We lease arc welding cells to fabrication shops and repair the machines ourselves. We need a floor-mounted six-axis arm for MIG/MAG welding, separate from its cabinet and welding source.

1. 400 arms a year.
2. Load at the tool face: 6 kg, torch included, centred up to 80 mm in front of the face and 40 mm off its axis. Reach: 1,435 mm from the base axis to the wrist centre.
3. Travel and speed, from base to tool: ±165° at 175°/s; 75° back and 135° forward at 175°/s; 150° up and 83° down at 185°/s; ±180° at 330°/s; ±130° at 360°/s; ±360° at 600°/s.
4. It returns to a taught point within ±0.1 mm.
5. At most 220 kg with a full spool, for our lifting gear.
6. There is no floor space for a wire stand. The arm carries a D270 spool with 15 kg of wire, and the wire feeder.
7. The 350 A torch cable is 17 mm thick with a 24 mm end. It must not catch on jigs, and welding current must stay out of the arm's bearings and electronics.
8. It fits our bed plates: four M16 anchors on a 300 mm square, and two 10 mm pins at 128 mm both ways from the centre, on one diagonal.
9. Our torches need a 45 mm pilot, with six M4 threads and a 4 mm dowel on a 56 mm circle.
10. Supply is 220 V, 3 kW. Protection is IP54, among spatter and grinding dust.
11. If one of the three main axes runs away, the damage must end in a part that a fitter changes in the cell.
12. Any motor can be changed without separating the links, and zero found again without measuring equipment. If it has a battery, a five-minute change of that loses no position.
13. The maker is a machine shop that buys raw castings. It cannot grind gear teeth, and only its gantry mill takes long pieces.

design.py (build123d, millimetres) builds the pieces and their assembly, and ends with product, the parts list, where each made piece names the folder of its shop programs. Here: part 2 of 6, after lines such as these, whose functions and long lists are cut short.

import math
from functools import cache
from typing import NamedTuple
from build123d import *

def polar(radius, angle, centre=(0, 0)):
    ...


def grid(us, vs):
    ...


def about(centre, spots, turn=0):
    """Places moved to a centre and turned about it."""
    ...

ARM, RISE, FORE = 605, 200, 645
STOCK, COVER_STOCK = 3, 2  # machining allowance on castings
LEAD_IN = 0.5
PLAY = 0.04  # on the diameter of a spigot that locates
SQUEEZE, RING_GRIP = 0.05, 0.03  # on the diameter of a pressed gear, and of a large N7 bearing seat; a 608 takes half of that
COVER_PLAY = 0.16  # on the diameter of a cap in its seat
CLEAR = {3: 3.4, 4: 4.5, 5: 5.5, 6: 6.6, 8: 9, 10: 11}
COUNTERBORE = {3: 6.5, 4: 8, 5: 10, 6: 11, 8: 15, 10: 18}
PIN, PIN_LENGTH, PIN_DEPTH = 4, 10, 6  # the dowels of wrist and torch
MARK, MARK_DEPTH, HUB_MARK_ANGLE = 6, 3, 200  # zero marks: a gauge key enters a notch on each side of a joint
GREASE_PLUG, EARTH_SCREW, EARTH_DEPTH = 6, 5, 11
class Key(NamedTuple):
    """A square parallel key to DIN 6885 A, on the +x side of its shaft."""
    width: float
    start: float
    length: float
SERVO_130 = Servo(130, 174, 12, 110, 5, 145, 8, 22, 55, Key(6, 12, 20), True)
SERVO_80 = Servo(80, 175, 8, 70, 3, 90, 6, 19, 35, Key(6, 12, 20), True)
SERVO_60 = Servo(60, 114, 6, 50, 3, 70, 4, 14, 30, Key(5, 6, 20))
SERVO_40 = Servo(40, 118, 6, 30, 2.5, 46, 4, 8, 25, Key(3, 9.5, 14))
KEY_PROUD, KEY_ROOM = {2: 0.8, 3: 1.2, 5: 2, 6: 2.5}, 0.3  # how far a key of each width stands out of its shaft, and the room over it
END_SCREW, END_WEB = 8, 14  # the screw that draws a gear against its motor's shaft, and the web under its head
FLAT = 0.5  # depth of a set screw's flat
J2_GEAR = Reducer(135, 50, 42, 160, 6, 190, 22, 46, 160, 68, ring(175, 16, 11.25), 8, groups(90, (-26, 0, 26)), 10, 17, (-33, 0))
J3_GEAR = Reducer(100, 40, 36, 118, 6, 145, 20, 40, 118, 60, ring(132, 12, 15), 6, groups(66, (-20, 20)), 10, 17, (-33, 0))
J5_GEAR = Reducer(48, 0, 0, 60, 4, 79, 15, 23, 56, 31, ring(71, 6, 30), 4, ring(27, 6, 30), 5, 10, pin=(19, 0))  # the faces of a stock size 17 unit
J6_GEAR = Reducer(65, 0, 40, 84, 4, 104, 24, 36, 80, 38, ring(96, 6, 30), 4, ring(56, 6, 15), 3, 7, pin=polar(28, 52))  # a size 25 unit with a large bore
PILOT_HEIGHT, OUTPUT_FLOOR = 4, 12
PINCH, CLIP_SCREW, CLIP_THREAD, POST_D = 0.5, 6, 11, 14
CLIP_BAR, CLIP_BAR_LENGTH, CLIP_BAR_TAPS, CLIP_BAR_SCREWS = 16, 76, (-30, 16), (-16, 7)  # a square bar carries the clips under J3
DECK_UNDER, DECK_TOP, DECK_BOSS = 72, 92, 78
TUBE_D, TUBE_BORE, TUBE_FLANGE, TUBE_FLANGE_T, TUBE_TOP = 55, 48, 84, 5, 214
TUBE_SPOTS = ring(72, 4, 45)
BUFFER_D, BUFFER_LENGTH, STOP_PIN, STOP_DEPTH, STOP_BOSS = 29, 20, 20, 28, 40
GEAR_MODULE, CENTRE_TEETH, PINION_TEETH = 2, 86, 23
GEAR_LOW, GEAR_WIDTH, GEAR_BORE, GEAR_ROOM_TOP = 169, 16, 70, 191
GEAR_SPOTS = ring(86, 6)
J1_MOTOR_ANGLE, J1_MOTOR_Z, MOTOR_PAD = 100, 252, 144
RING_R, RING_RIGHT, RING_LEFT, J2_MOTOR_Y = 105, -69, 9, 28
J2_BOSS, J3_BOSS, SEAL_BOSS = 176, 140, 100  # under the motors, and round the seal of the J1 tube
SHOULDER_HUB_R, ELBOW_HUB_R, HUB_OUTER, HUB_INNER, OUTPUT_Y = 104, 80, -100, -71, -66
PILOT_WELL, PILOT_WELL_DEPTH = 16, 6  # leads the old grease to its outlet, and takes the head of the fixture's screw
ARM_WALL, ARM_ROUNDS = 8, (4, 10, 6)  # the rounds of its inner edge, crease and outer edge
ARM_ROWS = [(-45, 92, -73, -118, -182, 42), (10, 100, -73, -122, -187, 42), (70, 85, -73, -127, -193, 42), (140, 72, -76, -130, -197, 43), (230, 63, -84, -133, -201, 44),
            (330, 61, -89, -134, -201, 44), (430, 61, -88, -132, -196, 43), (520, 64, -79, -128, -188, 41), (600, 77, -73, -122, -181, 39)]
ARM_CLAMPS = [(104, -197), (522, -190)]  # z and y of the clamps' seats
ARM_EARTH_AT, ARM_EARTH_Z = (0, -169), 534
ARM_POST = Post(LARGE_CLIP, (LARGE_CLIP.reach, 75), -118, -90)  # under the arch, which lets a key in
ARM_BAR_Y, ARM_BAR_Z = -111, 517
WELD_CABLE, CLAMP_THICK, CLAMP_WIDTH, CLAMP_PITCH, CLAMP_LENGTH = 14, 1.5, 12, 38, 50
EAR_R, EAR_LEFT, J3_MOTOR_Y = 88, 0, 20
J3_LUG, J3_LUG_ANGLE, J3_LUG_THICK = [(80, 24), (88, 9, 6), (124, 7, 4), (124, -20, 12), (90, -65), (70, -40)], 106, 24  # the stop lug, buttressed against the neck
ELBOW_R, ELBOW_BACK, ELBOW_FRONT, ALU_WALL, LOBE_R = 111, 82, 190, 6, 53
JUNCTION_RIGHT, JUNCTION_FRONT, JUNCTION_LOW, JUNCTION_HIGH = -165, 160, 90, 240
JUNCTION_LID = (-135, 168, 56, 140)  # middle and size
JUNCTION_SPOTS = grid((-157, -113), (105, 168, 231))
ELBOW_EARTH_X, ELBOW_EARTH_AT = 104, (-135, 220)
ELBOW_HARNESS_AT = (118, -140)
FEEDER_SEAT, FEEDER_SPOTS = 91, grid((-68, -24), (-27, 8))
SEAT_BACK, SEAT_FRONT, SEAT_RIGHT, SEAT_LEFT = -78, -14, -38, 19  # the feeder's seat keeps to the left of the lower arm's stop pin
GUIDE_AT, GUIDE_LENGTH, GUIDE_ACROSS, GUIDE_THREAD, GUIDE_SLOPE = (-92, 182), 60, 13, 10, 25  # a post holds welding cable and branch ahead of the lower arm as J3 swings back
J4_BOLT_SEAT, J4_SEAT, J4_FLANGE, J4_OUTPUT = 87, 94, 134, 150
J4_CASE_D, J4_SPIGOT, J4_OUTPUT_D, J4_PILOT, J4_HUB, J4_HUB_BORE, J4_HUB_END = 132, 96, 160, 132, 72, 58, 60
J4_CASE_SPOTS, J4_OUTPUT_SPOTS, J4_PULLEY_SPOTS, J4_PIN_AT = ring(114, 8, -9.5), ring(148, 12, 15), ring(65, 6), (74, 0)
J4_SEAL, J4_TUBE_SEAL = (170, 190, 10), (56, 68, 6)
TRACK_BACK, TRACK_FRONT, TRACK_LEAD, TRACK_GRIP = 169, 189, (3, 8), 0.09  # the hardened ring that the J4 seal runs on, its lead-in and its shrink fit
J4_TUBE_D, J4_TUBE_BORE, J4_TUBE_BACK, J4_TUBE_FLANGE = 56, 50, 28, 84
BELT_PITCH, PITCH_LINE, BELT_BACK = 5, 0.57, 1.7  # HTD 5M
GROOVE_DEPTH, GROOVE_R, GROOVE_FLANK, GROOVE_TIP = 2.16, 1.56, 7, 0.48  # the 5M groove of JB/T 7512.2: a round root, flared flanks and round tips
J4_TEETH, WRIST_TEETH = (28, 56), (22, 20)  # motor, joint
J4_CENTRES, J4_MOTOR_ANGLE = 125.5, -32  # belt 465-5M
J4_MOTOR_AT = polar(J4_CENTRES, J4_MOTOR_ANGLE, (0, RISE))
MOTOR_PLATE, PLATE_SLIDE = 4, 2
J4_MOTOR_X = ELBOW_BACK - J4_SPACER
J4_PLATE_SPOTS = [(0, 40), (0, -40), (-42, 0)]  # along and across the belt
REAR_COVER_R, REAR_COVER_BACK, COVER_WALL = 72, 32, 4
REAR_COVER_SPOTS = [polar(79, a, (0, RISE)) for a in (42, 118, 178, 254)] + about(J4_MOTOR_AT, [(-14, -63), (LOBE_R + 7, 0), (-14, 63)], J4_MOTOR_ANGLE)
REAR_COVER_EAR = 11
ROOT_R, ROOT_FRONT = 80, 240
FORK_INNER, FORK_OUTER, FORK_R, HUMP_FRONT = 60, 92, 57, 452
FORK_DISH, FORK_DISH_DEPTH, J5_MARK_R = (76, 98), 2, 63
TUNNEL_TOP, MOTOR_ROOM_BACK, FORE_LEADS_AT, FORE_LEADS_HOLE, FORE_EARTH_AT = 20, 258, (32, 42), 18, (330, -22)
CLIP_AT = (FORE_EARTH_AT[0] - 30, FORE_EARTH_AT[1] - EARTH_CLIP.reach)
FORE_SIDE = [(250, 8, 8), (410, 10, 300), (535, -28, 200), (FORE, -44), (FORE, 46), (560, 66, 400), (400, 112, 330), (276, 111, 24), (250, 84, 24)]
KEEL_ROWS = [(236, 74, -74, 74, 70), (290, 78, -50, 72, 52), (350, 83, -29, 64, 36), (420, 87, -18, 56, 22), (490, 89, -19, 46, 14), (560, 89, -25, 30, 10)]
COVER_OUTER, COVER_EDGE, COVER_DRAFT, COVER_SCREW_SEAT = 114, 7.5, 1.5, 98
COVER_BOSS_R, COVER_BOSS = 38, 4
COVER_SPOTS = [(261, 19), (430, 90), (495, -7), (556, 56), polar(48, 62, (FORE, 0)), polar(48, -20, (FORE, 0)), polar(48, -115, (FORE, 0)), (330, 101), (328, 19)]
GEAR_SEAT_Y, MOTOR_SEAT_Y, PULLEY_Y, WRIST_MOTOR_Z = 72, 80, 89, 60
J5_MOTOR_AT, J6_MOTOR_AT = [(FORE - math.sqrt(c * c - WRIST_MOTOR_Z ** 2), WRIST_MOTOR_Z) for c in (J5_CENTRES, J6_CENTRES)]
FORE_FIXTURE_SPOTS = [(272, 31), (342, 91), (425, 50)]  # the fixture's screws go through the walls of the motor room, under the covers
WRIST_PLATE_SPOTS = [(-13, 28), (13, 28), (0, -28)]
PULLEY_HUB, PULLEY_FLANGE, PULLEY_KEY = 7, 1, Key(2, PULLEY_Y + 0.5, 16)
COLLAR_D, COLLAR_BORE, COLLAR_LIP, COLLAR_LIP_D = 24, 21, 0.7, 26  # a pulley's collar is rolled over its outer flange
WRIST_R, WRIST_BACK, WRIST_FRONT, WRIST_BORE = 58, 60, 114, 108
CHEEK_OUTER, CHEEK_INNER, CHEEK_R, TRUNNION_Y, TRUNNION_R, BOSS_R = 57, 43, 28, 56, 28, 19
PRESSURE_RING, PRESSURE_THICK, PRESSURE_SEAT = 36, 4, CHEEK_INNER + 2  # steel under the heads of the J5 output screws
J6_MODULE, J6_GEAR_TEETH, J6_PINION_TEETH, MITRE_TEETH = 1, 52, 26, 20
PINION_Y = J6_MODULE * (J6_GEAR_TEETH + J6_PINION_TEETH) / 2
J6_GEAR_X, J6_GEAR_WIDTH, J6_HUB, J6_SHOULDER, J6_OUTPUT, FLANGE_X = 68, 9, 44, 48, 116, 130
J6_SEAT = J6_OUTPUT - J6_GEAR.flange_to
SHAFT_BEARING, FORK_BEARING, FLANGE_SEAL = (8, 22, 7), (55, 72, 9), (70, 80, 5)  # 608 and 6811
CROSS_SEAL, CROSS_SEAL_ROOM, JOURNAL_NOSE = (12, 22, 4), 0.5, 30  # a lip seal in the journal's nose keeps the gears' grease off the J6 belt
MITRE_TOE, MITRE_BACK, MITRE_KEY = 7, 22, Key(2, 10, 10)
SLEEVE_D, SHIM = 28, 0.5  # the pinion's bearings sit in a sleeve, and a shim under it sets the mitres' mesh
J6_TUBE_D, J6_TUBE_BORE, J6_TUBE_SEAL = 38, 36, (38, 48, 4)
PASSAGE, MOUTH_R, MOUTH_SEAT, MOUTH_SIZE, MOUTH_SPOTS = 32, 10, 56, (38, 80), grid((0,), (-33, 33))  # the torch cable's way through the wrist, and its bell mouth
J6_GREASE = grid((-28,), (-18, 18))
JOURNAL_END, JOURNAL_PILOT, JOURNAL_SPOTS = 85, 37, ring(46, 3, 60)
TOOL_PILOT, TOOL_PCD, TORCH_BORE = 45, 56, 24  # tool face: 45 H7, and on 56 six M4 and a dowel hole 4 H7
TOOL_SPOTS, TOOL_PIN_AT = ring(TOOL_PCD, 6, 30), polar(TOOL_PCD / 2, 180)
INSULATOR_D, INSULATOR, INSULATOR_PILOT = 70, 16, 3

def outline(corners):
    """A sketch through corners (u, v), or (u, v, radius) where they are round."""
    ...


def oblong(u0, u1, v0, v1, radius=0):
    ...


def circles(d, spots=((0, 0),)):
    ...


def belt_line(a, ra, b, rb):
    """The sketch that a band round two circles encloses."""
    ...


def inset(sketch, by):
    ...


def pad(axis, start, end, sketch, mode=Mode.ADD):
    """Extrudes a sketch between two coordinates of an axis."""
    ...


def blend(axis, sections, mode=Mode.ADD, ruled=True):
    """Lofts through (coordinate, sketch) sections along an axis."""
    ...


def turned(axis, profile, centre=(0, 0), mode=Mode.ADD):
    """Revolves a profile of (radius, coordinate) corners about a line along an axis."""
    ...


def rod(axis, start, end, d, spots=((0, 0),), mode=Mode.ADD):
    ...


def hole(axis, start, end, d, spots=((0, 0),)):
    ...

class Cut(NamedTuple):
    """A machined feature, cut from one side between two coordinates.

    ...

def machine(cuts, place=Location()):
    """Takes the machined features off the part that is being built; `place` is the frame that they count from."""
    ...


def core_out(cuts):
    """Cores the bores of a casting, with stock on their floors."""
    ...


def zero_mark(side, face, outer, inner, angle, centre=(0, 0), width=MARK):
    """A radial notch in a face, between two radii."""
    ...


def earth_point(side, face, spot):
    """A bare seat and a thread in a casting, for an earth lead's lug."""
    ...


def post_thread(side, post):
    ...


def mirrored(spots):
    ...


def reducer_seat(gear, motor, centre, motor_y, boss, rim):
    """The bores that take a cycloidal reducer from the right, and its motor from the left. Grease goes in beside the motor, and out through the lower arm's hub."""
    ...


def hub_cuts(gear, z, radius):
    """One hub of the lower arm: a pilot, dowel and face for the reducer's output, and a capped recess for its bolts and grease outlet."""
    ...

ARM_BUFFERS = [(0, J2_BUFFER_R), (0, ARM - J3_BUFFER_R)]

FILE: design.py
ARM_CUTS = [
    *hub_cuts(J2_GEAR, 0, SHOULDER_HUB_R),
    *hub_cuts(J3_GEAR, ARM, ELBOW_HUB_R),
    Cut("buffer seats", "face", "+Y", HUB_INNER + STOCK, HUB_INNER, STOP_BOSS + 4, ARM_BUFFERS),
    Cut("stop pins", "tap", "+Y", HUB_INNER, HUB_INNER - STOP_DEPTH - 3, STOP_PIN, ARM_BUFFERS),
    Cut("earth screw", "tap", "+Z", ARM_EARTH_Z, ARM_EARTH_Z - EARTH_DEPTH, EARTH_SCREW, [ARM_EARTH_AT]),
    post_thread("-Y", ARM_POST),
    Cut("bar screws", "tap", "+Z", ARM_BAR_Z, ARM_BAR_Z - CLIP_THREAD, CLIP_SCREW, grid(CLIP_BAR_SCREWS, (ARM_BAR_Y,))),
    *[Cut("clamp seat", "face", "-Y", y - 5, y, (-40, 40, z - 10, z + 10)) for z, y in ARM_CLAMPS],
    *[Cut("clamp screws", "tap", "-Y", y, y + 13, 5, grid((-CLAMP_PITCH / 2, CLAMP_PITCH / 2), (z,))) for z, y in ARM_CLAMPS],
]


def arm_beam(less):
    """The bowed six-sided beam, or with `less` the room inside it."""
    sides = [(z, [(half - less, inner - less), (half - less - 1, crease + less / 6), (flat - less * 0.75, outer + less)]) for z, half, inner, crease, outer, flat in ARM_ROWS]
    with BuildPart(mode=Mode.PRIVATE) as beam:
        blend("Z", [(z, outline(side + [(-u, v) for u, v in reversed(side)])) for z, side in sides], ruled=False)
        for (_, y), radius in zip(sides[0][1], ARM_ROUNDS):
            fillet([edge for edge in beam.edges() if edge.length > ARM and abs(edge.vertices().sort_by(Axis.Z)[0].Y - y) < 0.01], radius)
    return beam.part


@cache
def arm_scoops():
    """What opens the beam's two ends over the hubs."""
    with BuildPart() as scoops:
        foot = outline([(HUB_OUTER - 0.5, -110), (HUB_OUTER - 0.5, 2, 12), (-136, 22, 60), (-215, 72), (-215, -110)])
        add(pad("X", -140, 140, foot, Mode.PRIVATE).rotate(Axis.Y, -15))
        turned("Y", [(0, HUB_OUTER - 0.5), (60, HUB_OUTER - 0.5), (61, -215), (0, -215)])
        blend("Y", [(y, belt_line((0, 0), hub, (36, 30), arch)) for y, hub, arch in ((-112, 61, 49), (-215, 63, 58))])  # the arch over the harness
        pad("X", -130, 130, outline([(HUB_OUTER - 0.5, ARM + 10), (HUB_OUTER - 0.5, ARM - 14, 10), (-128, ARM - 38, 30), (-215, ARM - 44), (-215, ARM + 10)]))
        turned("Y", [(0, HUB_OUTER - 0.5), (60, HUB_OUTER - 0.5), (63, -215), (0, -215)], (0, ARM))
    return scoops.part


@cache
def arm_casting():
    with BuildPart() as room:
        add(arm_beam(ARM_WALL))
        hole("Y", HUB_OUTER - 0.5, HUB_INNER, 2 * SHOULDER_HUB_R - 24)
        hole("Y", HUB_OUTER - 0.5, HUB_INNER, 2 * ELBOW_HUB_R - 16, [(0, ARM)])
        pad("Y", HUB_OUTER - 0.5, HUB_INNER, oblong(-110, 110, -50, 45), Mode.SUBTRACT)
        pad("Y", HUB_OUTER - 0.5, HUB_INNER, oblong(-110, 110, ARM - 40, ARM), Mode.SUBTRACT)
    with BuildPart() as arm:
        add(arm_beam(0))
        add([room.part, arm_scoops()], mode=Mode.SUBTRACT)
        for gear, z, radius in ((J2_GEAR, 0, SHOULDER_HUB_R), (J3_GEAR, ARM, ELBOW_HUB_R)):
            pilot, face, well = gear.pilot / 2 + STOCK, OUTPUT_Y + STOCK, OUTPUT_Y + PILOT_HEIGHT - PILOT_WELL_DEPTH
            turned("Y", [(0, HUB_OUTER - 1), (radius - 1, HUB_OUTER - 1, 3), (radius, HUB_INNER, 1), (gear.output / 2, HUB_INNER), (gear.output / 2, face), (pilot, face),
                         (pilot, face + PILOT_HEIGHT), (PILOT_WELL / 2 + 1, face + PILOT_HEIGHT), (PILOT_WELL / 2, well), (0, well)], (0, z))
        rod("Y", HUB_INNER - STOP_DEPTH - 15, HUB_INNER + STOCK, STOP_BOSS, ARM_BUFFERS)  # bosses of the stop pins
        pad("Z", ARM_EARTH_Z - 9, ARM_EARTH_Z, belt_line(ARM_EARTH_AT, 6.5, (0, ARM_EARTH_AT[1] - 7), 7.5))  # earth lug
        rod("Y", HUB_OUTER, ARM_POST.end, POST_D, [ARM_POST.at])
        pad("Y", HUB_INNER - 14, ARM_BAR_Y - CLIP_BAR / 2 + 1, oblong(-28, 28, ARM_BAR_Z - 17, ARM_BAR_Z, 3))  # ledge of the clips' bar
        for z, y in ARM_CLAMPS:
            pad("Y", y + 7, y - STOCK, oblong(-CLAMP_LENGTH / 2 - 2, CLAMP_LENGTH / 2 + 2, z - 8, z + 8, 3))
        core_out(ARM_CUTS)
    return arm.part


def make_lower_arm():
    with BuildPart() as arm:
        add(arm_casting())
        machine(ARM_CUTS)
    return arm.part


# ================================================================ elbow
J4_AT = (0, RISE)
J4_PLATE_AT = about(J4_MOTOR_AT, J4_PLATE_SPOTS, J4_MOTOR_ANGLE)
REAR_FACE_LEFT, REAR_FACE_LOW, LUG_SHADOW, LANE = 172, FEEDER_SEAT + 5, (-84, -40, 127), 63  # the rear face stays as cast behind the stop lug
ELBOW_CUTS = [
    *reducer_seat(J3_GEAR, SERVO_80, (0, 0), J3_MOTOR_Y, J3_BOSS, EAR_R),
    Cut("front face", "face", "+X", ELBOW_FRONT + STOCK, ELBOW_FRONT, 2 * ELBOW_R - 4, [J4_AT], clear=J4_SEAL[0] - 2),
    zero_mark("+X", ELBOW_FRONT, ELBOW_R + 4, ELBOW_R - 8, 0, J4_AT),
    Cut("seal seat", "seat", "+X", ELBOW_FRONT, ELBOW_FRONT - J4_SEAL[2] - 1, J4_SEAL[1], [J4_AT], was=J4_SEAL[1] - 2 * STOCK, clear=J4_SEAL[0]),
    Cut("forearm bore", "bore", "+X", ELBOW_FRONT - J4_SEAL[2] - 1, ELBOW_FRONT - 17, J4_SEAL[0] + 6, [J4_AT], was=J4_SEAL[0], clear=J4_SEAL[0] + 6),
    Cut("J4 reducer face", "face", "+X", J4_SEAT + STOCK, J4_SEAT, J4_CASE_D + 12, [J4_AT], clear=J4_SPIGOT - 2 * STOCK),
    Cut("J4 reducer seat", "seat", "+X", J4_SEAT, ELBOW_BACK - STOCK - 1, J4_SPIGOT, [J4_AT], was=J4_SPIGOT - 2 * STOCK, clear=J4_SPIGOT),
    Cut("rear face", "face", "-X", ELBOW_BACK - STOCK, ELBOW_BACK, (JUNCTION_RIGHT - 2, REAR_FACE_LEFT, LUG_SHADOW[2], RISE + ELBOW_R + 2)),
    Cut("rear face of the box", "face", "-X", ELBOW_BACK - STOCK, ELBOW_BACK, (JUNCTION_RIGHT - 2, LUG_SHADOW[0], JUNCTION_LOW - 2, LUG_SHADOW[2] + 5)),
    Cut("rear face by the lug", "lane", "-X", ELBOW_BACK - STOCK, ELBOW_BACK, LANE, grid((REAR_FACE_LEFT + LANE, LUG_SHADOW[1] + LANE / 2), (REAR_FACE_LOW + LANE / 2,))),
    Cut("rear face of the lobe", "face", "-X", ELBOW_BACK - STOCK, ELBOW_BACK, (J3_MOTOR_Y + 14, REAR_FACE_LEFT, J4_MOTOR_AT[1] - LOBE_R - 8, FEEDER_SEAT + 10)),
    Cut("J4 reducer screws", "drill", "-X", ELBOW_BACK - STOCK, J4_SEAT + 1, CLEAR[6], about(J4_AT, J4_CASE_SPOTS)),
    Cut("J4 screw seats", "sink", "-X", ELBOW_BACK - STOCK, J4_BOLT_SEAT, COUNTERBORE[6] + 3, about(J4_AT, J4_CASE_SPOTS)),
    Cut("motor plate screws", "tap", "-X", ELBOW_BACK, ELBOW_BACK + 10.5, 4, J4_PLATE_AT),
    Cut("cover screws", "tap", "-X", ELBOW_BACK, ELBOW_BACK + 9, 4, REAR_COVER_SPOTS + JUNCTION_SPOTS),
    *earth_point("-X", ELBOW_EARTH_X, ELBOW_EARTH_AT),
    Cut("feeder seat", "face", "+Z", FEEDER_SEAT + STOCK, FEEDER_SEAT, (SEAT_BACK - 8, SEAT_FRONT + 10, SEAT_RIGHT - 3, SEAT_LEFT + 8)),
    Cut("feeder screws", "tap", "+Z", FEEDER_SEAT, FEEDER_SEAT - 14, 6, FEEDER_SPOTS),
    Cut("guide post", "tap", "-X", ELBOW_BACK, ELBOW_BACK + GUIDE_THREAD + 2, CLIP_SCREW, [GUIDE_AT]),
    Cut("harness hole", "drill", "-Z", JUNCTION_LOW - 1, JUNCTION_LOW + 9, 25, [ELBOW_HARNESS_AT]),
]


@cache
def elbow_casting():
    wall, back = ALU_WALL, ELBOW_BACK - STOCK
    toe, brow = polar(EAR_R - 0.5, -30), (156, JUNCTION_LOW + 4)
    junction = lambda less, rear: outline([(rear, JUNCTION_RIGHT + less), (JUNCTION_FRONT - less, JUNCTION_RIGHT + less, 32 - less), (JUNCTION_FRONT - less, -20), (rear, -20)])
    with BuildPart() as room:
        turned("X", [(0, J4_SEAT + STOCK), (J4_CASE_D / 2 + 4, J4_SEAT + STOCK), (J4_CASE_D / 2 + 5, J4_SEAT + 1), (ELBOW_R - wall, J4_SEAT + 1, 4), (ELBOW_R - wall, ELBOW_FRONT - 16, 4),
                     (0, ELBOW_FRONT - 16)], J4_AT)
        turned("X", [(0, J4_SEAT + 1), (LOBE_R - wall, J4_SEAT + 1, 3), (LOBE_R - wall, ELBOW_FRONT - wall + 1, 3), (0, ELBOW_FRONT - wall + 1)], J4_MOTOR_AT)
        pad("X", back - 1, J4_SEAT + 2, outline([(*p, 5) for p in about(J4_MOTOR_AT, [(-34, -33), (34, -33), (34, 33), (-34, 33)], J4_MOTOR_ANGLE)]))
        pad("Z", JUNCTION_LOW + wall, JUNCTION_HIGH - wall, junction(wall, J4_SEAT + STOCK))
        y, z, wide, high = JUNCTION_LID
        pad("X", back - 1, J4_SEAT + STOCK + 1, oblong(y - wide / 2 + 12, y + wide / 2 - 12, z - high / 2 + 12, z + high / 2 - 12, 6))
        pad("X", ELBOW_EARTH_X - 2, ELBOW_EARTH_X + 9, belt_line(ELBOW_EARTH_AT, 8, (ELBOW_EARTH_AT[0], JUNCTION_HIGH), 9), Mode.SUBTRACT)  # earth lug
        hole("X", J4_SEAT, J4_SEAT + 6, POST_D, [GUIDE_AT])  # boss of the guide post
    with BuildPart() as elbow:
        turned("X", [(0, back), (ELBOW_R, back), (ELBOW_R, ELBOW_FRONT, 5), (ELBOW_R - 7, ELBOW_FRONT), (ELBOW_R - 8, ELBOW_FRONT + STOCK), (0, ELBOW_FRONT + STOCK)], J4_AT)
        turned("X", [(0, back), (LOBE_R, back), (LOBE_R, ELBOW_FRONT, 5), (0, ELBOW_FRONT)], J4_MOTOR_AT)
        pad("X", back, J4_SEAT + 1, belt_line(J4_AT, REAR_COVER_R + 3, J4_MOTOR_AT, LOBE_R))  # a web fills the rear face out to the belt cover's rim
        rod("X", back, J4_SEAT + 1, 2 * REAR_COVER_EAR, REAR_COVER_SPOTS)
        pad("Z", JUNCTION_LOW, JUNCTION_HIGH, junction(0, back))
        turned("Y", [(0, RING_RIGHT - STOCK), (EAR_R, RING_RIGHT - STOCK), (EAR_R, EAR_LEFT, 3), (0, EAR_LEFT)])
        rod("Y", EAR_LEFT - 1, J3_MOTOR_Y + STOCK, J3_BOSS)
        pad("Y", RING_RIGHT + 1, EAR_LEFT - 1, outline([(0, 0), toe, brow, (brow[0], 110), (back + 2, 110), (back + 2, FEEDER_SEAT - 2), (-22, FEEDER_SEAT - 2, 3), (-22, 70)]))
        pad("Y", SEAT_RIGHT, SEAT_LEFT, outline([(SEAT_FRONT, 62), (SEAT_FRONT, FEEDER_SEAT + STOCK, 2), (SEAT_BACK, FEEDER_SEAT + STOCK, 2), (SEAT_BACK, 72, 3), (-54, 38)]))
        blend("Z", [(toe[1], oblong(toe[0] - 10, toe[0], -8, -2)), (brow[1], oblong(brow[0] - 10, brow[0], -8, 44))])  # the front wall widens toward the drum
        pad("Y", RING_RIGHT + 1, RING_RIGHT + 1 + J3_LUG_THICK, outline(about((0, 0), J3_LUG, J3_LUG_ANGLE)))
        pad("Y", RING_RIGHT + 9, EAR_LEFT, outline([(90, 8, 3), (131, 81, 5), (42, 81, 2), (74, 54, 60)]), Mode.SUBTRACT)  # pocket in the neck
        add(room.part, mode=Mode.SUBTRACT)
        core_out(ELBOW_CUTS)
    return elbow.part


def make_elbow_housing():
    with BuildPart() as elbow:
        add(elbow_casting())
        machine(ELBOW_CUTS)
    return elbow.part


REAR_COVER_CUTS = [
    Cut("joint face", "face", "+X", ELBOW_BACK + COVER_STOCK, ELBOW_BACK, (-94, REAR_FACE_LEFT, RISE - 128, RISE + 84)),
    Cut("screws", "drill", "+X", ELBOW_BACK, ELBOW_BACK - 12, CLEAR[4], REAR_COVER_SPOTS),
    Cut("seal seat", "seat", "-X", REAR_COVER_BACK, REAR_COVER_BACK + J4_TUBE_SEAL[2], J4_TUBE_SEAL[1], [J4_AT], clear=J4_TUBE_D),
    Cut("tube bore", "bore", "-X", REAR_COVER_BACK + J4_TUBE_SEAL[2], REAR_COVER_BACK + 11, J4_TUBE_D + 4, [J4_AT], clear=J4_TUBE_D),
    Cut("screw seats", "sink", "-X", ELBOW_BACK - 11, ELBOW_BACK - 8, COUNTERBORE[4], REAR_COVER_SPOTS),
]


def rear_cover_plan(less):
    return belt_line(J4_AT, REAR_COVER_R - less, J4_MOTOR_AT, LOBE_R - less)


@cache
def rear_cover_outside():  # the cover of the J4 belt
    with BuildPart() as cover:
        blend("X", [(ELBOW_BACK + COVER_STOCK, rear_cover_plan(0)), (REAR_COVER_BACK, rear_cover_plan(1.5))])
        fillet(cover.faces().sort_by(Axis.X)[0].edges(), 8)
        for spot in REAR_COVER_SPOTS:
            turned("X", [(0, ELBOW_BACK + COVER_STOCK), (REAR_COVER_EAR, ELBOW_BACK + COVER_STOCK), (REAR_COVER_EAR - 0.5, ELBOW_BACK - 10, 1), (0, ELBOW_BACK - 10)], spot)
    return cover.part


@cache
def rear_cover_room():
    with BuildPart() as room:
        blend("X", [(ELBOW_BACK + COVER_STOCK + 1, rear_cover_plan(COVER_WALL)), (REAR_COVER_BACK + COVER_WALL, rear_cover_plan(COVER_WALL + 1.5))])
        fillet(room.faces().sort_by(Axis.X)[0].edges(), 4)
        turned("X", [(0, REAR_COVER_BACK), (40, REAR_COVER_BACK), (38, REAR_COVER_BACK + 9), (0, REAR_COVER_BACK + 9)], J4_AT, Mode.SUBTRACT)
        rod("X", REAR_COVER_BACK - 1, REAR_COVER_BACK + 10, J4_TUBE_D, [J4_AT])
    return room.part


def make_rear_cover():
    with BuildPart() as cover:
        add(rear_cover_outside())
        add(rear_cover_room(), mode=Mode.SUBTRACT)
        machine(REAR_COVER_CUTS)
    return cover.part


# ================================================================ forearm
J5_AT = (FORE, 0)
J5_PLATE_AT, J6_PLATE_AT = about(J5_MOTOR_AT, WRIST_PLATE_SPOTS), about(J6_MOTOR_AT, mirrored(WRIST_PLATE_SPOTS))
SIDE_FACE = (246, FORE + FORK_R + 2, -FORK_R - 2, 116)
FOREARM_CUTS = [
    Cut("root face", "face", "-X", J4_OUTPUT - STOCK, J4_OUTPUT, 2 * ROOT_R + 10, clear=J4_PILOT - 2 * STOCK),
    Cut("seat of the seal's ring", "spigot", "-X", J4_OUTPUT, TRACK_FRONT, 2 * ROOT_R + TRACK_GRIP, was=2 * ROOT_R + 8),
    Cut("reducer seat", "seat", "-X", J4_OUTPUT, J4_OUTPUT + PILOT_HEIGHT + 1, J4_PILOT, was=J4_PILOT - 2 * STOCK, clear=J4_TUBE_D - 2 * STOCK),
    Cut("tube seat", "seat", "-X", J4_OUTPUT + PILOT_HEIGHT + 1, J4_OUTPUT + 20, J4_TUBE_D, was=J4_TUBE_D - 2 * STOCK, clear=J4_TUBE_D),
    Cut("reducer screws", "tap", "-X", J4_OUTPUT, J4_OUTPUT + 11, 5, J4_OUTPUT_SPOTS),
    Cut("dowel", "ream", "-X", J4_OUTPUT, J4_OUTPUT + PIN_DEPTH, PIN, [J4_PIN_AT]),
    Cut("tube screws", "tap", "-X", J4_OUTPUT + PILOT_HEIGHT + 1, J4_OUTPUT + 14, 4, TUBE_SPOTS),
    Cut("earth screw", "tap", "-Z", TUNNEL_TOP - 1, TUNNEL_TOP + ALU_WALL + 2, EARTH_SCREW, [FORE_EARTH_AT, CLIP_AT]),
    *[Cut("fixture holes", "drill", side, s * (FORK_INNER + ALU_WALL), s * (FORK_INNER - 3), CLEAR[6], FORE_FIXTURE_SPOTS) for side, s in (("-Y", -1), ("+Y", 1))],
    Cut("right cover face", "face", "-Y", -FORK_OUTER - STOCK, -FORK_OUTER, SIDE_FACE),
    Cut("J5 reducer recess", "bore", "-Y", -FORK_OUTER, -GEAR_SEAT_Y, J5_GEAR.flange + 2, [J5_AT], was=J5_GEAR.flange - 2, clear=J5_GEAR.nose - 2 * STOCK),
    Cut("J5 reducer seat", "seat", "-Y", -GEAR_SEAT_Y, -FORK_INNER + 1, J5_GEAR.nose, [J5_AT], was=J5_GEAR.nose - 2 * STOCK, clear=J5_GEAR.nose),
    Cut("J5 motor seats", "sink", "-Y", -MOTOR_SEAT_Y - STOCK, -MOTOR_SEAT_Y, 16, J5_PLATE_AT),
    Cut("J5 reducer screws", "tap", "-Y", -GEAR_SEAT_Y, -GEAR_SEAT_Y + 7.5, 4, about(J5_AT, J5_GEAR.case_spots)),
    Cut("J5 motor plate screws", "tap", "-Y", -MOTOR_SEAT_Y, -MOTOR_SEAT_Y + 10, 4, J5_PLATE_AT),
    Cut("right cover screws", "tap", "-Y", -FORK_OUTER, -FORK_OUTER + 10, 4, COVER_SPOTS),
    Cut("left cover face", "face", "+Y", FORK_OUTER + STOCK, FORK_OUTER, SIDE_FACE),
    Cut("bearing recess", "bore", "+Y", FORK_OUTER, GEAR_SEAT_Y, J5_GEAR.flange + 2, [J5_AT], was=J5_GEAR.flange - 2, clear=FORK_BEARING[0]),

    Cut("bearing seat", "seat", "+Y", GEAR_SEAT_Y, GEAR_SEAT_Y - FORK_BEARING[2], FORK_BEARING[1] - RING_GRIP, [J5_AT], was=FORK_BEARING[0], clear=FORK_BEARING[0]),
    Cut("journal bore", "bore", "+Y", GEAR_SEAT_Y - FORK_BEARING[2], FORK_INNER - 1, FORK_BEARING[1] - 5, [J5_AT], was=FORK_BEARING[0], clear=FORK_BEARING[1] - 5),
    Cut("zero mark", "notch", "+Y", ROOT_R + 1, ROOT_R - 1 - MARK_DEPTH, MARK, grid((ELBOW_FRONT + 22, ELBOW_FRONT + 9), (0,))),
    Cut("J5 zero mark", "notch", "-Y", -FORK_INNER - 17, -FORK_INNER - 1, MARK, grid((FORE,), (J5_MARK_R + 7, J5_MARK_R))),  # a pin laid in it enters the wrist when that points straight up
    Cut("J6 motor seats", "sink", "+Y", MOTOR_SEAT_Y + STOCK, MOTOR_SEAT_Y, 16, J6_PLATE_AT),
    Cut("J6 motor plate screws", "tap", "+Y", MOTOR_SEAT_Y, MOTOR_SEAT_Y - 10, 4, J6_PLATE_AT),
    Cut("left cover screws", "tap", "+Y", FORK_OUTER, FORK_OUTER - 10, 4, COVER_SPOTS),
]


@cache
def fore_side():
    """The side outline that the forearm shares with its two covers."""
    with BuildSketch(mode=Mode.PRIVATE) as side:
        add([outline(FORE_SIDE), circles(2 * FORK_R, [J5_AT])])
        fillet([v for v in side.vertices() if abs(math.dist((v.X, v.Y), J5_AT) - FORK_R) < 0.01 and v.X < FORE], 30)
    return side.sketch


@cache
def belt_room(less):
    """The room inside the rim of forearm and cover, round the screw bosses."""
    with BuildSketch(mode=Mode.PRIVATE) as room:
        add(inset(fore_side(), less))
        add(circles(15, COVER_SPOTS), mode=Mode.SUBTRACT)
    return max(room.faces(), key=lambda f: f.area)


@cache
def forearm_casting():
    wall, side, tunnel = ALU_WALL, FORK_OUTER + STOCK, TUNNEL_TOP
    with BuildPart() as gap:
        pad("Z", -90, tunnel, oblong(ROOT_FRONT + 10, FORE + 130, -FORK_INNER, FORK_INNER, 50))
        pad("Z", tunnel - 1, 130, oblong(HUMP_FRONT, FORE + 130, -FORK_INNER, FORK_INNER, 40))
    with BuildPart() as fore:
        pad("Y", -side, side, fore_side())
        blend("X", [(x, oblong(-half, half, low, high, r)) for x, half, low, high, r in KEEL_ROWS], ruled=False)
        turned("X", [(0, J4_OUTPUT - STOCK), (ROOT_R + STOCK, J4_OUTPUT - STOCK), (ROOT_R + STOCK, ELBOW_FRONT + 1), (ROOT_R - 1, ELBOW_FRONT + 4), (ROOT_R - 1, ROOT_FRONT, 3), (0, ROOT_FRONT)])
        add(gap.part, mode=Mode.SUBTRACT)
        for s in (1, -1):
            pad("Y", s * (FORK_INNER + 2), s * (FORK_INNER + 16), oblong(FORE - 7, FORE + 7, FORK_R - 3, J5_MARK_R, 2))  # pad of the zero mark
            pad("Y", s * (FORK_INNER + wall), s * (side + 1), belt_room(wall + 1), Mode.SUBTRACT)
            rod("Y", s * (FORK_INNER + 1), s * (GEAR_SEAT_Y + STOCK), 2 * FORK_R - 8, [J5_AT])
            pad("Y", s * (FORK_INNER - 1), s * (FORK_INNER + FORK_DISH_DEPTH), circles(FORK_DISH[1], [J5_AT]) - circles(FORK_DISH[0], [J5_AT]), Mode.SUBTRACT)
        # the root and the motor room
        turned("X", [(0, J4_OUTPUT + 19), (ROOT_R - 12, J4_OUTPUT + 19, 5), (ROOT_R - 14, ROOT_FRONT - 4, 5), (0, ROOT_FRONT - 4)], mode=Mode.SUBTRACT)
        pad("X", ROOT_FRONT - 5, ROOT_FRONT + 62, oblong(-46, 46, -44, tunnel - 1, 16), Mode.SUBTRACT)
        pad("Y", -FORK_INNER - wall - 1, FORK_INNER + wall + 1, oblong(262, 396, WRIST_MOTOR_Z - 23, WRIST_MOTOR_Z + 23, 4), Mode.SUBTRACT)
        pad("Y", -FORK_INNER + 2, FORK_INNER - 2, outline([(MOTOR_ROOM_BACK, tunnel + wall, 4), (HUMP_FRONT - wall, tunnel + wall, 6), (HUMP_FRONT - wall, 89, 8), (385, 103, 200), (281, 104, 16), (MOTOR_ROOM_BACK, 80, 16)]), Mode.SUBTRACT)
        hole("X", ROOT_FRONT - 5, MOTOR_ROOM_BACK + 2, FORE_LEADS_HOLE, [FORE_LEADS_AT])
        for s, spots in ((-1, J5_PLATE_AT), (1, J6_PLATE_AT)):
            rod("Y", s * (FORK_INNER + 1), s * (MOTOR_SEAT_Y + STOCK), 13, spots)
        core_out(FOREARM_CUTS)
    return fore.part


def make_forearm():
    with BuildPart() as fore:
        add(forearm_casting())
        machine(FOREARM_CUTS)
    return fore.part


def cover_cuts(s):
    """The machining of the left (s = 1) or right (s = -1) belt cover."""
    inner, outer = ("-Y", "+Y")[::s]
    return [
        Cut("joint face", "face", inner, s * (FORK_OUTER - COVER_STOCK), s * FORK_OUTER, SIDE_FACE),
        Cut("screws", "drill", inner, s * FORK_OUTER, s * (COVER_SCREW_SEAT + 1), CLEAR[4], COVER_SPOTS),
        Cut("screw seats", "sink", outer, s * (COVER_OUTER + 1), s * COVER_SCREW_SEAT, COUNTERBORE[4], COVER_SPOTS),
    ]


def cover_nose(less):
    """What bevels the cover's round end, and runs out along its edges."""
    plan = lambda radius: belt_line(J5_AT, radius - less, (FORE - 100, 6), radius + 48 - less)
    with BuildPart() as nose:
        pad("Y", FORK_OUTER - 1, COVER_OUTER + 1, oblong(FORE - 110, FORE + FORK_R + 9, -110, 110))
        blend("Y", [(FORK_OUTER - 1, plan(FORK_R + 4)), (COVER_OUTER + 1, plan(FORK_R - 19))], Mode.SUBTRACT)
    return max(nose.solids(), key=lambda solid: solid.volume)


def cover_boss(less):
    """The low round boss on the J5 axis."""
    r, foot = COVER_BOSS_R - 1.2 * less, COVER_OUTER - less
    turned("Y", [(0, foot - 1), (r, foot - 1), (r - COVER_BOSS - 1, foot + COVER_BOSS, 6 - less), (0, foot + COVER_BOSS)], J5_AT)


@cache
def cover_bodies():
    """The left cover's outside, and the room in it."""
    joint = FORK_OUTER - COVER_STOCK
    with BuildPart() as room:
        pad("Y", joint - 1, COVER_OUTER - COVER_WALL, inset(fore_side(), COVER_WALL + 0.5))
        fillet(room.faces().sort_by(Axis.Y)[-1].edges(), COVER_EDGE - COVER_WALL - 0.5)
        add(cover_nose(1.5 * COVER_WALL), mode=Mode.SUBTRACT)
        hole("Y", joint - 1, COVER_OUTER, 14, COVER_SPOTS)
        cover_boss(COVER_WALL)
    with BuildPart() as cover:
        pad("Y", joint, COVER_OUTER, fore_side())
        draft(cover.faces().sort_by(Axis.Y)[1:-1], Plane((0, joint, 0), z_dir=(0, 1, 0)), COVER_DRAFT)
        fillet(cover.faces().sort_by(Axis.Y)[-1].edges(), COVER_EDGE - 1)
        add(cover_nose(0), mode=Mode.SUBTRACT)
        cover_boss(0)
    return cover.part, max(room.solids(), key=lambda solid: solid.volume)


def belt_cover(s):
    outside, room = cover_bodies()
    with BuildPart() as cover:
        add(outside)
        add(room, mode=Mode.SUBTRACT)
        if s < 0:
            mirror(about=Plane.XZ, mode=Mode.REPLACE)
        machine(cover_cuts(s))
    return cover.part


def make_left_cover():
    return belt_cover(1)


def make_right_cover():
    return belt_cover(-1)


# ================================================================ wrist
PINION_AT = (PINION_Y, 0)
SLEEVE_SCREW_X, SLEEVE_SCREW_Z, PLUG_Y, GEAR_FLOOR = 44, -22, 21, J6_GEAR_X - 2
WRIST_CUTS = [
    Cut("front face", "face", "+X", WRIST_FRONT + STOCK, WRIST_FRONT, 2 * WRIST_R + 6, clear=WRIST_BORE - 2 * STOCK),
    Cut("cap seat", "seat", "+X", WRIST_FRONT, J6_SEAT, WRIST_BORE, was=WRIST_BORE - 2 * STOCK, clear=J6_GEAR.spigot - 2 * STOCK),
    Cut("reducer seat", "seat", "+X", J6_SEAT, GEAR_FLOOR, J6_GEAR.spigot, was=J6_GEAR.spigot - 2 * STOCK, clear=J6_TUBE_D - 2 * STOCK),
    Cut("pinion room", "sink", "+X", J6_SEAT, GEAR_FLOOR, SLEEVE_D + 1.6, [PINION_AT]),
    Cut("sleeve seat", "seat", "+X", GEAR_FLOOR, MITRE_BACK - SHIM, SLEEVE_D, [PINION_AT]),
    Cut("mitre room", "sink", "+X", MITRE_BACK - SHIM, 2, SLEEVE_D - 5, [PINION_AT]),
    Cut("tube seat", "seat", "+X", GEAR_FLOOR, MOUTH_SEAT - 1, J6_TUBE_D, was=J6_TUBE_D - 2 * STOCK, clear=J6_TUBE_D),
    Cut("screws of the bell mouth", "tap", "+X", GEAR_FLOOR, MOUTH_SEAT - 2, 4, MOUTH_SPOTS),
    Cut("reducer screws", "tap", "+X", J6_SEAT, J6_SEAT - 9.5, 4, J6_GEAR.case_spots),
    Cut("grease ports", "tap", "+X", GEAR_FLOOR, WRIST_BACK - 2, GREASE_PLUG, J6_GREASE),
    zero_mark("+X", WRIST_FRONT, WRIST_R + 3, WRIST_R - 0.5, 0, width=MARK / 2),
    Cut("trunnion face", "face", "+Y", TRUNNION_Y + STOCK, TRUNNION_Y, 2 * TRUNNION_R + 4),
    Cut("journal seat", "seat", "+Y", TRUNNION_Y, PLUG_Y - 2, JOURNAL_PILOT, clear=0),  # the J5 output screws and their driver pass through it, and a cap closes it
    Cut("ring seat", "sink", "+Y", -CHEEK_INNER + 1, -PRESSURE_SEAT, PRESSURE_RING + 0.5),
    Cut("journal screws", "tap", "+Y", TRUNNION_Y, TRUNNION_Y - 7.5, 4, JOURNAL_SPOTS),
    Cut("cheek face", "face", "-Y", -CHEEK_OUTER - 2 - STOCK, -CHEEK_OUTER - 2, 2 * CHEEK_R + 8),
    Cut("output seat", "seat", "-Y", -CHEEK_OUTER - 2, -CHEEK_OUTER, J5_GEAR.output),
    Cut("output screws", "drill", "-Y", -CHEEK_OUTER, -CHEEK_INNER + 1, CLEAR[5], J5_GEAR.output_spots),
    Cut("dowel", "ream", "-Y", -CHEEK_OUTER, -CHEEK_OUTER + PIN_DEPTH, PIN, [J5_GEAR.pin]),
    Cut("J5 zero mark", "sink", "-Y", -WRIST_R, -WRIST_R + 6.5, MARK, [(J5_MARK_R, 0)]),
    Cut("sleeve screw", "tap", "-Z", SLEEVE_SCREW_Z - 1, -SLEEVE_D / 2 + 3, 5, [(SLEEVE_SCREW_X, PINION_Y)]),
]


@cache
def wrist_casting():
    stem = JOURNAL_PILOT / 2 + 4
    with BuildPart() as wrist:
        turned("X", [(0, WRIST_BACK), (WRIST_R - 0.5, WRIST_BACK, 5), (WRIST_R, WRIST_FRONT + STOCK), (0, WRIST_FRONT + STOCK)])
        pad("X", MOUTH_SEAT, WRIST_BACK + 1, centred([size + 4 for size in MOUTH_SIZE], 14))  # seat of the bell mouth
        rod("X", MOUTH_SEAT, WRIST_BACK + 1, J6_TUBE_D + 12)
        turned("X", [(0, -33), (BOSS_R - 0.5, -33, 7), (BOSS_R, J6_SEAT, 2), (0, J6_SEAT)], PINION_AT)
        rod("Z", SLEEVE_SCREW_Z, 0, 13, [(SLEEVE_SCREW_X, PINION_Y)])
        turned("Y", [(0, PLUG_Y), (stem - 0.5, PLUG_Y, 2), (stem, TRUNNION_Y - 12), (TRUNNION_R, TRUNNION_Y - 12, 2), (TRUNNION_R, TRUNNION_Y + STOCK), (0, TRUNNION_Y + STOCK)])
        pad("Y", -CHEEK_OUTER + 4, -CHEEK_INNER, outline([(-10, -22), (WRIST_BACK + 8, -22), (WRIST_BACK + 8, 22), (-10, 22)]))
        for z in (-22, 22):
            rod("X", 10, WRIST_BACK + 8, 13, [(-CHEEK_INNER - 3, z)])
        turned("Y", [(0, -CHEEK_INNER), (CHEEK_R, -CHEEK_INNER, 2), (CHEEK_R, -CHEEK_OUTER - 2 - STOCK), (0, -CHEEK_OUTER - 2 - STOCK)])
        core_out(WRIST_CUTS)
    return wrist.part


def make_wrist_body():
    with BuildPart() as wrist:
        add(wrist_casting())
        machine(WRIST_CUTS)
    return wrist.part


# ================================================================ turned pieces
class Round(NamedTuple):
    """A turned piece about z: (diameter, z to which it runs) from `start` upward, outside and inside. Free edges are chamfered."""
    start: float
    outside: list
    inside: list = ()
    chamfer: float = LEAD_IN


def stepped(start, steps, chamfer, inside=False):
    """The (radius, z) corners of a row of diameters, with a chamfer on each edge that stands out."""
    corners, z, out = [], start, -1 if inside else 1
    for k, (d, end) in enumerate(steps):
        before, after = (steps[k - 1][0] if k else None), (steps[k + 1][0] if k + 1 < len(steps) else None)
        r, cut = d / 2, lambda other: d > 0 and (other is None or (d > 10 and out * (d - other) > 3 * chamfer))
        corners += [(r - out * chamfer, z), (r, z + chamfer)] if cut(before) else [(r, z)]
        corners += [(r, end - chamfer), (r - out * chamfer, end)] if cut(after) else [(r, end)]
        z = end
    return corners


def lathe(shape):
    """Revolves a turned piece in the part that is being built."""
    bore = stepped(shape.start, shape.inside or [(0, shape.outside[-1][1])], shape.chamfer, inside=True)
    turned("Z", stepped(shape.start, shape.outside, shape.chamfer) + bore[::-1])


def finished(shape, cuts=()):
    with BuildPart() as piece:
        lathe(shape)
        if cuts:
            machine(cuts)
    return piece.part


BACKLASH = 0.06  # in modules, taken off each wheel's teeth: the flanks are induction hardened as hobbed, and run in instead of being ground


def tooth_half(teeth, radius):
    """Half the angle of a 20 degree involute tooth at a radius in modules."""
    involute = lambda a: math.tan(a) - a
    base = teeth / 2 * math.cos(math.radians(20))
    return math.degrees((math.pi / 2 - BACKLASH) / teeth + involute(math.radians(20)) - involute(math.acos(min(base / radius, 1))))


def gear_outline(module, teeth):
    """A spur gear with a tooth on +x."""
    root, tip = teeth / 2 - 1.25, teeth / 2 + 1
    foot = max(root + 0.25, teeth / 2 * math.cos(math.radians(20)))
    with BuildSketch(mode=Mode.PRIVATE) as gear:
        with BuildLine():
            edges = []
            for k in range(teeth):
                at = lambda r, side, more=0: polar(module * r, 360 * k / teeth + side * (tooth_half(teeth, r) + math.degrees(more / r)))
                for side in (-1, 1):
                    edges += [Edge.make_line(at(root, side, 0.12), at(foot, side)), Edge.make_three_point_arc(at(foot, side), at((foot + tip) / 2, side), at(tip, side))]
                gap = polar(module * root, 360 * (k + 1) / teeth - tooth_half(teeth, root) - math.degrees(0.12 / root))
                edges += [Edge.make_line(at(tip, -1), at(tip, 1)), Edge.make_line(at(root, 1, 0.12), gap)]
            add(edges)
        make_face()
    return gear.sketch


def hob(module, teeth, start, end):
    """Cuts the tooth gaps in the part that is being built."""
    with BuildSketch(mode=Mode.PRIVATE) as gaps:
        Circle(module * (teeth / 2 + 3))
        add(gear_outline(module, teeth), mode=Mode.SUBTRACT)
    pad("Z", start, end, gaps.sketch, Mode.SUBTRACT)


def tip_d(module, teeth):
    return module * (teeth + 2)


def flat(d, start, end):
    """The flat on +x that a set screw bears on."""
    return Cut("flat", "face", "+X", d / 2 + 1, d / 2 - FLAT, (-d, d, start, end))


def key_top(d, key):
    return d / 2 + KEY_PROUD[key.width]


def keyseat(d, key):
    ends = (key.start + key.width / 2, key.start + key.length - key.width / 2)
    return Cut("keyseat", "notch", "+X", d / 2 + 0.2, key_top(d, key) - key.width, key.width, grid((0,), ends))


def keyway(d, key, start, end):
    """Broaches the bore of the part that is being built."""
    pad("Z", start, end, oblong(0, key_top(d, key) + KEY_ROOM, -key.width / 2, key.width / 2), Mode.SUBTRACT)


def make_key(d, key):
    with BuildPart() as piece:
        with BuildSketch(Plane.YZ.offset(key_top(d, key))):
            with Locations((0, key.start + key.length / 2)):
                SlotOverall(key.length, key.width, 90)
        extrude(amount=-key.width)
    return piece.part


# J1: the tube is drawn from its flange upward, the pinion from the motor downward
CABLE_TUBE = Round(-TUBE_FLANGE_T, [(TUBE_FLANGE, 0), (TUBE_D - PLAY, TUBE_TOP - DECK_UNDER)], [(TUBE_BORE, TUBE_TOP - DECK_UNDER)], 1)
CABLE_TUBE_CUTS = [Cut("screws", "drill", "-Z", -TUBE_FLANGE_T, 1, CLEAR[5], TUBE_SPOTS)]
CENTRE_GEAR = Round(0, [(tip_d(GEAR_MODULE, CENTRE_TEETH), GEAR_WIDTH)], [(GEAR_BORE, 8), (150, GEAR_WIDTH)])
CENTRE_GEAR_CUTS = [Cut("screws", "drill", "+Z", 8, -1, CLEAR[6], GEAR_SPOTS)]
PINION_FROM, PINION_END = 8, J1_MOTOR_Z - GEAR_LOW + 2
PINION_TEETH_FROM, PINION_SCREW_SEAT = PINION_END - GEAR_WIDTH - 4, SERVO_130.shaft_length + END_WEB
J1_PINION = Round(PINION_FROM, [(38, PINION_TEETH_FROM), (tip_d(GEAR_MODULE, PINION_TEETH), PINION_END)], [(SERVO_130.shaft, SERVO_130.shaft_length), (CLEAR[END_SCREW], PINION_SCREW_SEAT), (COUNTERBORE[END_SCREW], PINION_END)])
KEYWAY_END = SERVO_130.key.start + SERVO_130.key.length + 4
J1_PINION_CUTS = [Cut("run-out of the keyway", "drill", "+X", J1_PINION.outside[0][0] / 2, SERVO_130.shaft / 2 - 2, 8, [(0, KEYWAY_END + 2)])]


def make_cable_tube():
    return finished(CABLE_TUBE, CABLE_TUBE_CUTS)


def make_centre_gear():
    with BuildPart() as gear:
        lathe(CENTRE_GEAR)
        machine(CENTRE_GEAR_CUTS)
        hob(GEAR_MODULE, CENTRE_TEETH, 0, GEAR_WIDTH)
    return gear.part


def make_j1_pinion():
    with BuildPart() as pinion:
        lathe(J1_PINION)
        machine(J1_PINION_CUTS)
        hob(GEAR_MODULE, PINION_TEETH, PINION_TEETH_FROM, PINION_END)
        keyway(SERVO_130.shaft, SERVO_130.key, PINION_FROM, KEYWAY_END)
    return pinion.part


# J4: the tube is drawn from its rear end forward
J4_TUBE_SEAT = J4_OUTPUT + PILOT_HEIGHT + 1
J4_TUBE = Round(J4_TUBE_BACK, [(J4_TUBE_D - PLAY, J4_TUBE_SEAT - 4), (J4_TUBE_FLANGE, J4_TUBE_SEAT), (J4_TUBE_D - PLAY, J4_TUBE_SEAT + 12)], [(J4_TUBE_BORE, J4_TUBE_SEAT + 12)])
J4_TUBE_CUTS = [Cut("screws", "drill", "+Z", J4_TUBE_SEAT, J4_TUBE_SEAT - 5, CLEAR[4], TUBE_SPOTS)]

SEAL_RING = Round(TRACK_BACK, [(J4_SEAL[0], TRACK_FRONT)], [(2 * ROOT_R, TRACK_FRONT)])


def make_j4_tube():
    return finished(J4_TUBE, J4_TUBE_CUTS)


def make_seal_ring():
    r, (rise, length) = J4_SEAL[0] / 2, TRACK_LEAD
    with BuildPart() as track:
        lathe(SEAL_RING)
        turned("Z", [(r - rise, TRACK_BACK), (r, TRACK_BACK), (r, TRACK_BACK + length)], mode=Mode.SUBTRACT)
    return track.part


# Pulleys for HTD 5M belts, drawn from the hub's end
TEETH_FROM = PULLEY_HUB + PULLEY_FLANGE


def pulley_d(teeth):
    return teeth * BELT_PITCH / math.pi - 2 * PITCH_LINE


class Pulley(NamedTuple):
    teeth: int
    width: float
    shape: Round
    cuts: list
    key: Key = None

    @property
    def end(self):
        return TEETH_FROM + self.width

    @property
    def bore(self):
        return self.shape.inside[0][0]

    @property
    def flange(self):
        return self.shape.outside[1][0]


def shaft_pulley(teeth, bore, key, hub, flange, width):
    """A keyed pulley with a set screw on the key and one across it. Its inner flange is turned on, and a steel one is staked to its collar."""
    end = TEETH_FROM + width
    top = end + PULLEY_FLANGE + COLLAR_LIP
    steps = [(hub, PULLEY_HUB), (flange, TEETH_FROM), (pulley_d(teeth), end), (COLLAR_D, end + PULLEY_FLANGE), (COLLAR_LIP_D, top)]
    set_screws = [Cut("set screw", "tap", side, hub / 2, bore / 2 - 2, 4, [(0, PULLEY_HUB / 2)]) for side in ("+X", "+Y")]
    return Pulley(teeth, width, Round(0, steps, [(bore, end), (COLLAR_BORE, top)], 0.3), set_screws, key)


J4_PULLEY_X = J4_MOTOR_X - MOTOR_PLATE - 1
HUB_DEPTH = J4_PULLEY_X - J4_HUB_END
WRIST_PULLEY_SIZES = (22, 38, 10)  # hub, flanges, width
SMALL_PULLEY = shaft_pulley(WRIST_TEETH[1], SERVO_40.shaft, PULLEY_KEY, *WRIST_PULLEY_SIZES)
WRIST_MOTOR_PULLEY = shaft_pulley(WRIST_TEETH[0], SERVO_40.shaft, SERVO_40.key, *WRIST_PULLEY_SIZES)
J4_MOTOR_PULLEY = shaft_pulley(J4_TEETH[0], SERVO_60.shaft, SERVO_60.key, 30, 48, 14)
J4_PULLEY = Pulley(J4_TEETH[1], 14, Round(1, [(80, PULLEY_HUB), (93, TEETH_FROM), (pulley_d(J4_TEETH[1]), TEETH_FROM + 14)], [(J4_HUB + PLAY, HUB_DEPTH), (J4_HUB_BORE, HUB_DEPTH + 5), (74, TEETH_FROM + 14)], 0.3),
                   [Cut("screws", "drill", "+Z", HUB_DEPTH + 5, HUB_DEPTH - 1, CLEAR[3], J4_PULLEY_SPOTS)])


def groove_side(teeth):
    """One side of a groove on +x: the centre of its root, the foot and head of its flank, the centre of its tip, and where that meets the outside."""
    r, flank = pulley_d(teeth) / 2, math.radians(GROOVE_FLANK)
    root = (r - GROOVE_DEPTH + GROOVE_R, 0)
    length = math.sqrt((r - GROOVE_TIP) ** 2 - (GROOVE_R + GROOVE_TIP - root[0] * math.sin(flank)) ** 2) - root[0] * math.cos(flank)
    foot = polar(GROOVE_R, 90 + GROOVE_FLANK, root)
    head = polar(length, GROOVE_FLANK, foot)
    tip = polar(GROOVE_TIP, 90 + GROOVE_FLANK, head)
    return root, foot, head, tip, tuple(v * r / (r - GROOVE_TIP) for v in tip)


def groove(teeth):
    root, foot, head, _, land = groove_side(teeth)
    with BuildSketch(mode=Mode.PRIVATE) as gap:
        with BuildLine():
            Line(foot, head)
            RadiusArc(head, land, -GROOVE_TIP)
            Line(land, (land[0] + 2, 0))
            mirror(about=Plane.XZ)
            ThreePointArc(foot, (root[0] - GROOVE_R, 0), *mirrored([foot]))
        make_face()
    return gap.sketch


def pulley(wheel):
    gap = groove(wheel.teeth)
    with BuildPart() as part:
        lathe(wheel.shape)
        with BuildSketch(Plane.XY.offset(TEETH_FROM)):
            with PolarLocations(0, wheel.teeth):
                add(gap)
        extrude(amount=wheel.width, mode=Mode.SUBTRACT)
        machine(wheel.cuts)
        if wheel.key:
            keyway(wheel.bore, wheel.key, 0, wheel.end)
    return part.part


def make_small_pulley():
    return pulley(SMALL_PULLEY)


def make_wrist_motor_pulley():
    return pulley(WRIST_MOTOR_PULLEY)


def make_j4_motor_pulley():
    return pulley(J4_MOTOR_PULLEY)


def make_j4_pulley():
    return pulley(J4_PULLEY)


# The wrist's shafts: z is the wrist's y for the journal and the cross shaft, and its x for the others; but for the cap
SHAFT, BEARING_D, BEARING_W = SHAFT_BEARING
NOSE_END = PULLEY_Y - CROSS_SEAL_ROOM
CROSS_SEAL_Y = NOSE_END - CROSS_SEAL[2]
CROSS_COLLAR_Y = CROSS_SEAL_Y - CROSS_SEAL_ROOM
INNER_BEARING_Y, OUTER_BEARING_Y = PINION_Y + MITRE_BACK, CROSS_COLLAR_Y - BEARING_W
FRONT_BEARING_X = GEAR_FLOOR - BEARING_W
JOURNAL = Round(TRUNNION_Y - 3, [(JOURNAL_PILOT - PLAY, TRUNNION_Y), (FORK_BEARING[0], GEAR_SEAT_Y), (FORK_BEARING[0] + 5, JOURNAL_END), (JOURNAL_NOSE, NOSE_END)],
                [(BEARING_D, INNER_BEARING_Y + BEARING_W), (19, OUTER_BEARING_Y), (BEARING_D, NOSE_END)], 0.3)
JOURNAL_CUTS = [Cut("screws", "drill", "+Z", JOURNAL_END, TRUNNION_Y - 1, CLEAR[4], mirrored(JOURNAL_SPOTS))]
CROSS_SHAFT = Round(PINION_Y + MITRE_TOE + 1, [(SHAFT, CROSS_COLLAR_Y), (CROSS_SEAL[0], PULLEY_Y), (SHAFT, PULLEY_Y + SMALL_PULLEY.end)], chamfer=0.3)
CROSS_SHAFT_CUTS = [keyseat(SHAFT, MITRE_KEY._replace(start=PINION_Y + MITRE_KEY.start)), keyseat(SHAFT, PULLEY_KEY)]
PINION_SHAFT = Round(MITRE_TOE + 1, [(SHAFT, GEAR_FLOOR), (12, J6_GEAR_X), (tip_d(J6_MODULE, J6_PINION_TEETH), J6_GEAR_X + J6_GEAR_WIDTH)], chamfer=0.3)
PINION_SHAFT_CUTS = [keyseat(SHAFT, MITRE_KEY)]
BEARING_SLEEVE = Round(MITRE_BACK, [(SLEEVE_D - PLAY, GEAR_FLOOR)], [(BEARING_D, MITRE_BACK + BEARING_W), (19, FRONT_BEARING_X), (BEARING_D - RING_GRIP / 2, GEAR_FLOOR)], 0.3)
BEARING_SLEEVE_CUTS = [flat(SLEEVE_D, SLEEVE_SCREW_X - 4, SLEEVE_SCREW_X + 4)]
J6_WHEEL = Round(J6_GEAR_X, [(tip_d(J6_MODULE, J6_GEAR_TEETH), J6_GEAR_X + J6_GEAR_WIDTH)], [(J6_HUB, J6_GEAR_X + J6_GEAR_WIDTH)], 0.3)
CAP_BACK, CAP_STEP, CAP_FRONT, CAP_SCREW_SEAT = J6_OUTPUT - J6_GEAR.flange_from, 121, 127, 114
WRIST_CAP = Round(CAP_BACK, [(WRIST_BORE - COVER_PLAY, CAP_STEP), (FLANGE_SEAL[1] + 6, CAP_FRONT)], [(J6_GEAR.nose + 1, J6_OUTPUT - 3), (FLANGE_SEAL[0] + 3, CAP_FRONT - FLANGE_SEAL[2]), (FLANGE_SEAL[1], CAP_FRONT)])
WRIST_CAP_CUTS = [Cut("screws", "drill", "+Z", CAP_STEP, CAP_BACK - 1, CLEAR[4], J6_GEAR.case_spots), Cut("screw seats", "sink", "+Z", CAP_FRONT, CAP_SCREW_SEAT, COUNTERBORE[4], J6_GEAR.case_spots)]
TOOL_RECESS, FLANGE_SCREW_SEAT = FLANGE_X - 6, J6_OUTPUT + 10
TOOL_FLANGE = Round(J6_OUTPUT - 2, [(FLANGE_SEAL[0], FLANGE_X)],
                    [(J6_GEAR.output + PLAY, J6_OUTPUT), (J6_TUBE_SEAL[1], J6_OUTPUT + J6_TUBE_SEAL[2]), (J6_GEAR.bore, TOOL_RECESS), (TOOL_PILOT, FLANGE_X)])
TOOL_FLANGE_CUTS = [
    Cut("screw seats", "sink", "+Z", FLANGE_X, FLANGE_SCREW_SEAT, COUNTERBORE[3], J6_GEAR.output_spots),
    Cut("screws", "drill", "+Z", FLANGE_SCREW_SEAT, J6_OUTPUT - 1, CLEAR[3], J6_GEAR.output_spots),
    Cut("reducer's dowel", "ream", "+Z", FLANGE_X, J6_OUTPUT - 1, PIN, [J6_GEAR.pin]),
    Cut("tool screws", "tap", "+Z", FLANGE_X, FLANGE_X - 10, 4, TOOL_SPOTS),
    Cut("tool's dowel", "ream", "+Z", FLANGE_X, FLANGE_X - PIN_DEPTH, PIN, [TOOL_PIN_AT]),
    Cut("zero mark", "notch", "+Z", FLANGE_X, FLANGE_X - 2, MARK / 2, grid((FLANGE_SEAL[0] / 2 + 2, FLANGE_SEAL[0] / 2 - 2), (0,))),
]
# The guard tube is pressed into the wrist's body, so that nothing turns round the cable. It clears the wave generator by 1 mm, and the flange's lip seal runs on its front end.
J6_TUBE_END = TOOL_RECESS - 1
J6_TUBE = Round(MOUTH_SEAT + 1, [(J6_TUBE_D + SQUEEZE, GEAR_FLOOR), (J6_TUBE_D + 4, GEAR_FLOOR + 1), (J6_TUBE_D, J6_TUBE_END)], [(J6_TUBE_BORE, J6_TUBE_END)], 0.3)
# No screw or dowel touches both flange and torch: the flange's screws lie 4 mm below the insulator's front, and the torch's end 6 mm before its back.
TORCH_BACK, INSULATOR_SEAT = FLANGE_X + INSULATOR, FLANGE_X + INSULATOR / 2
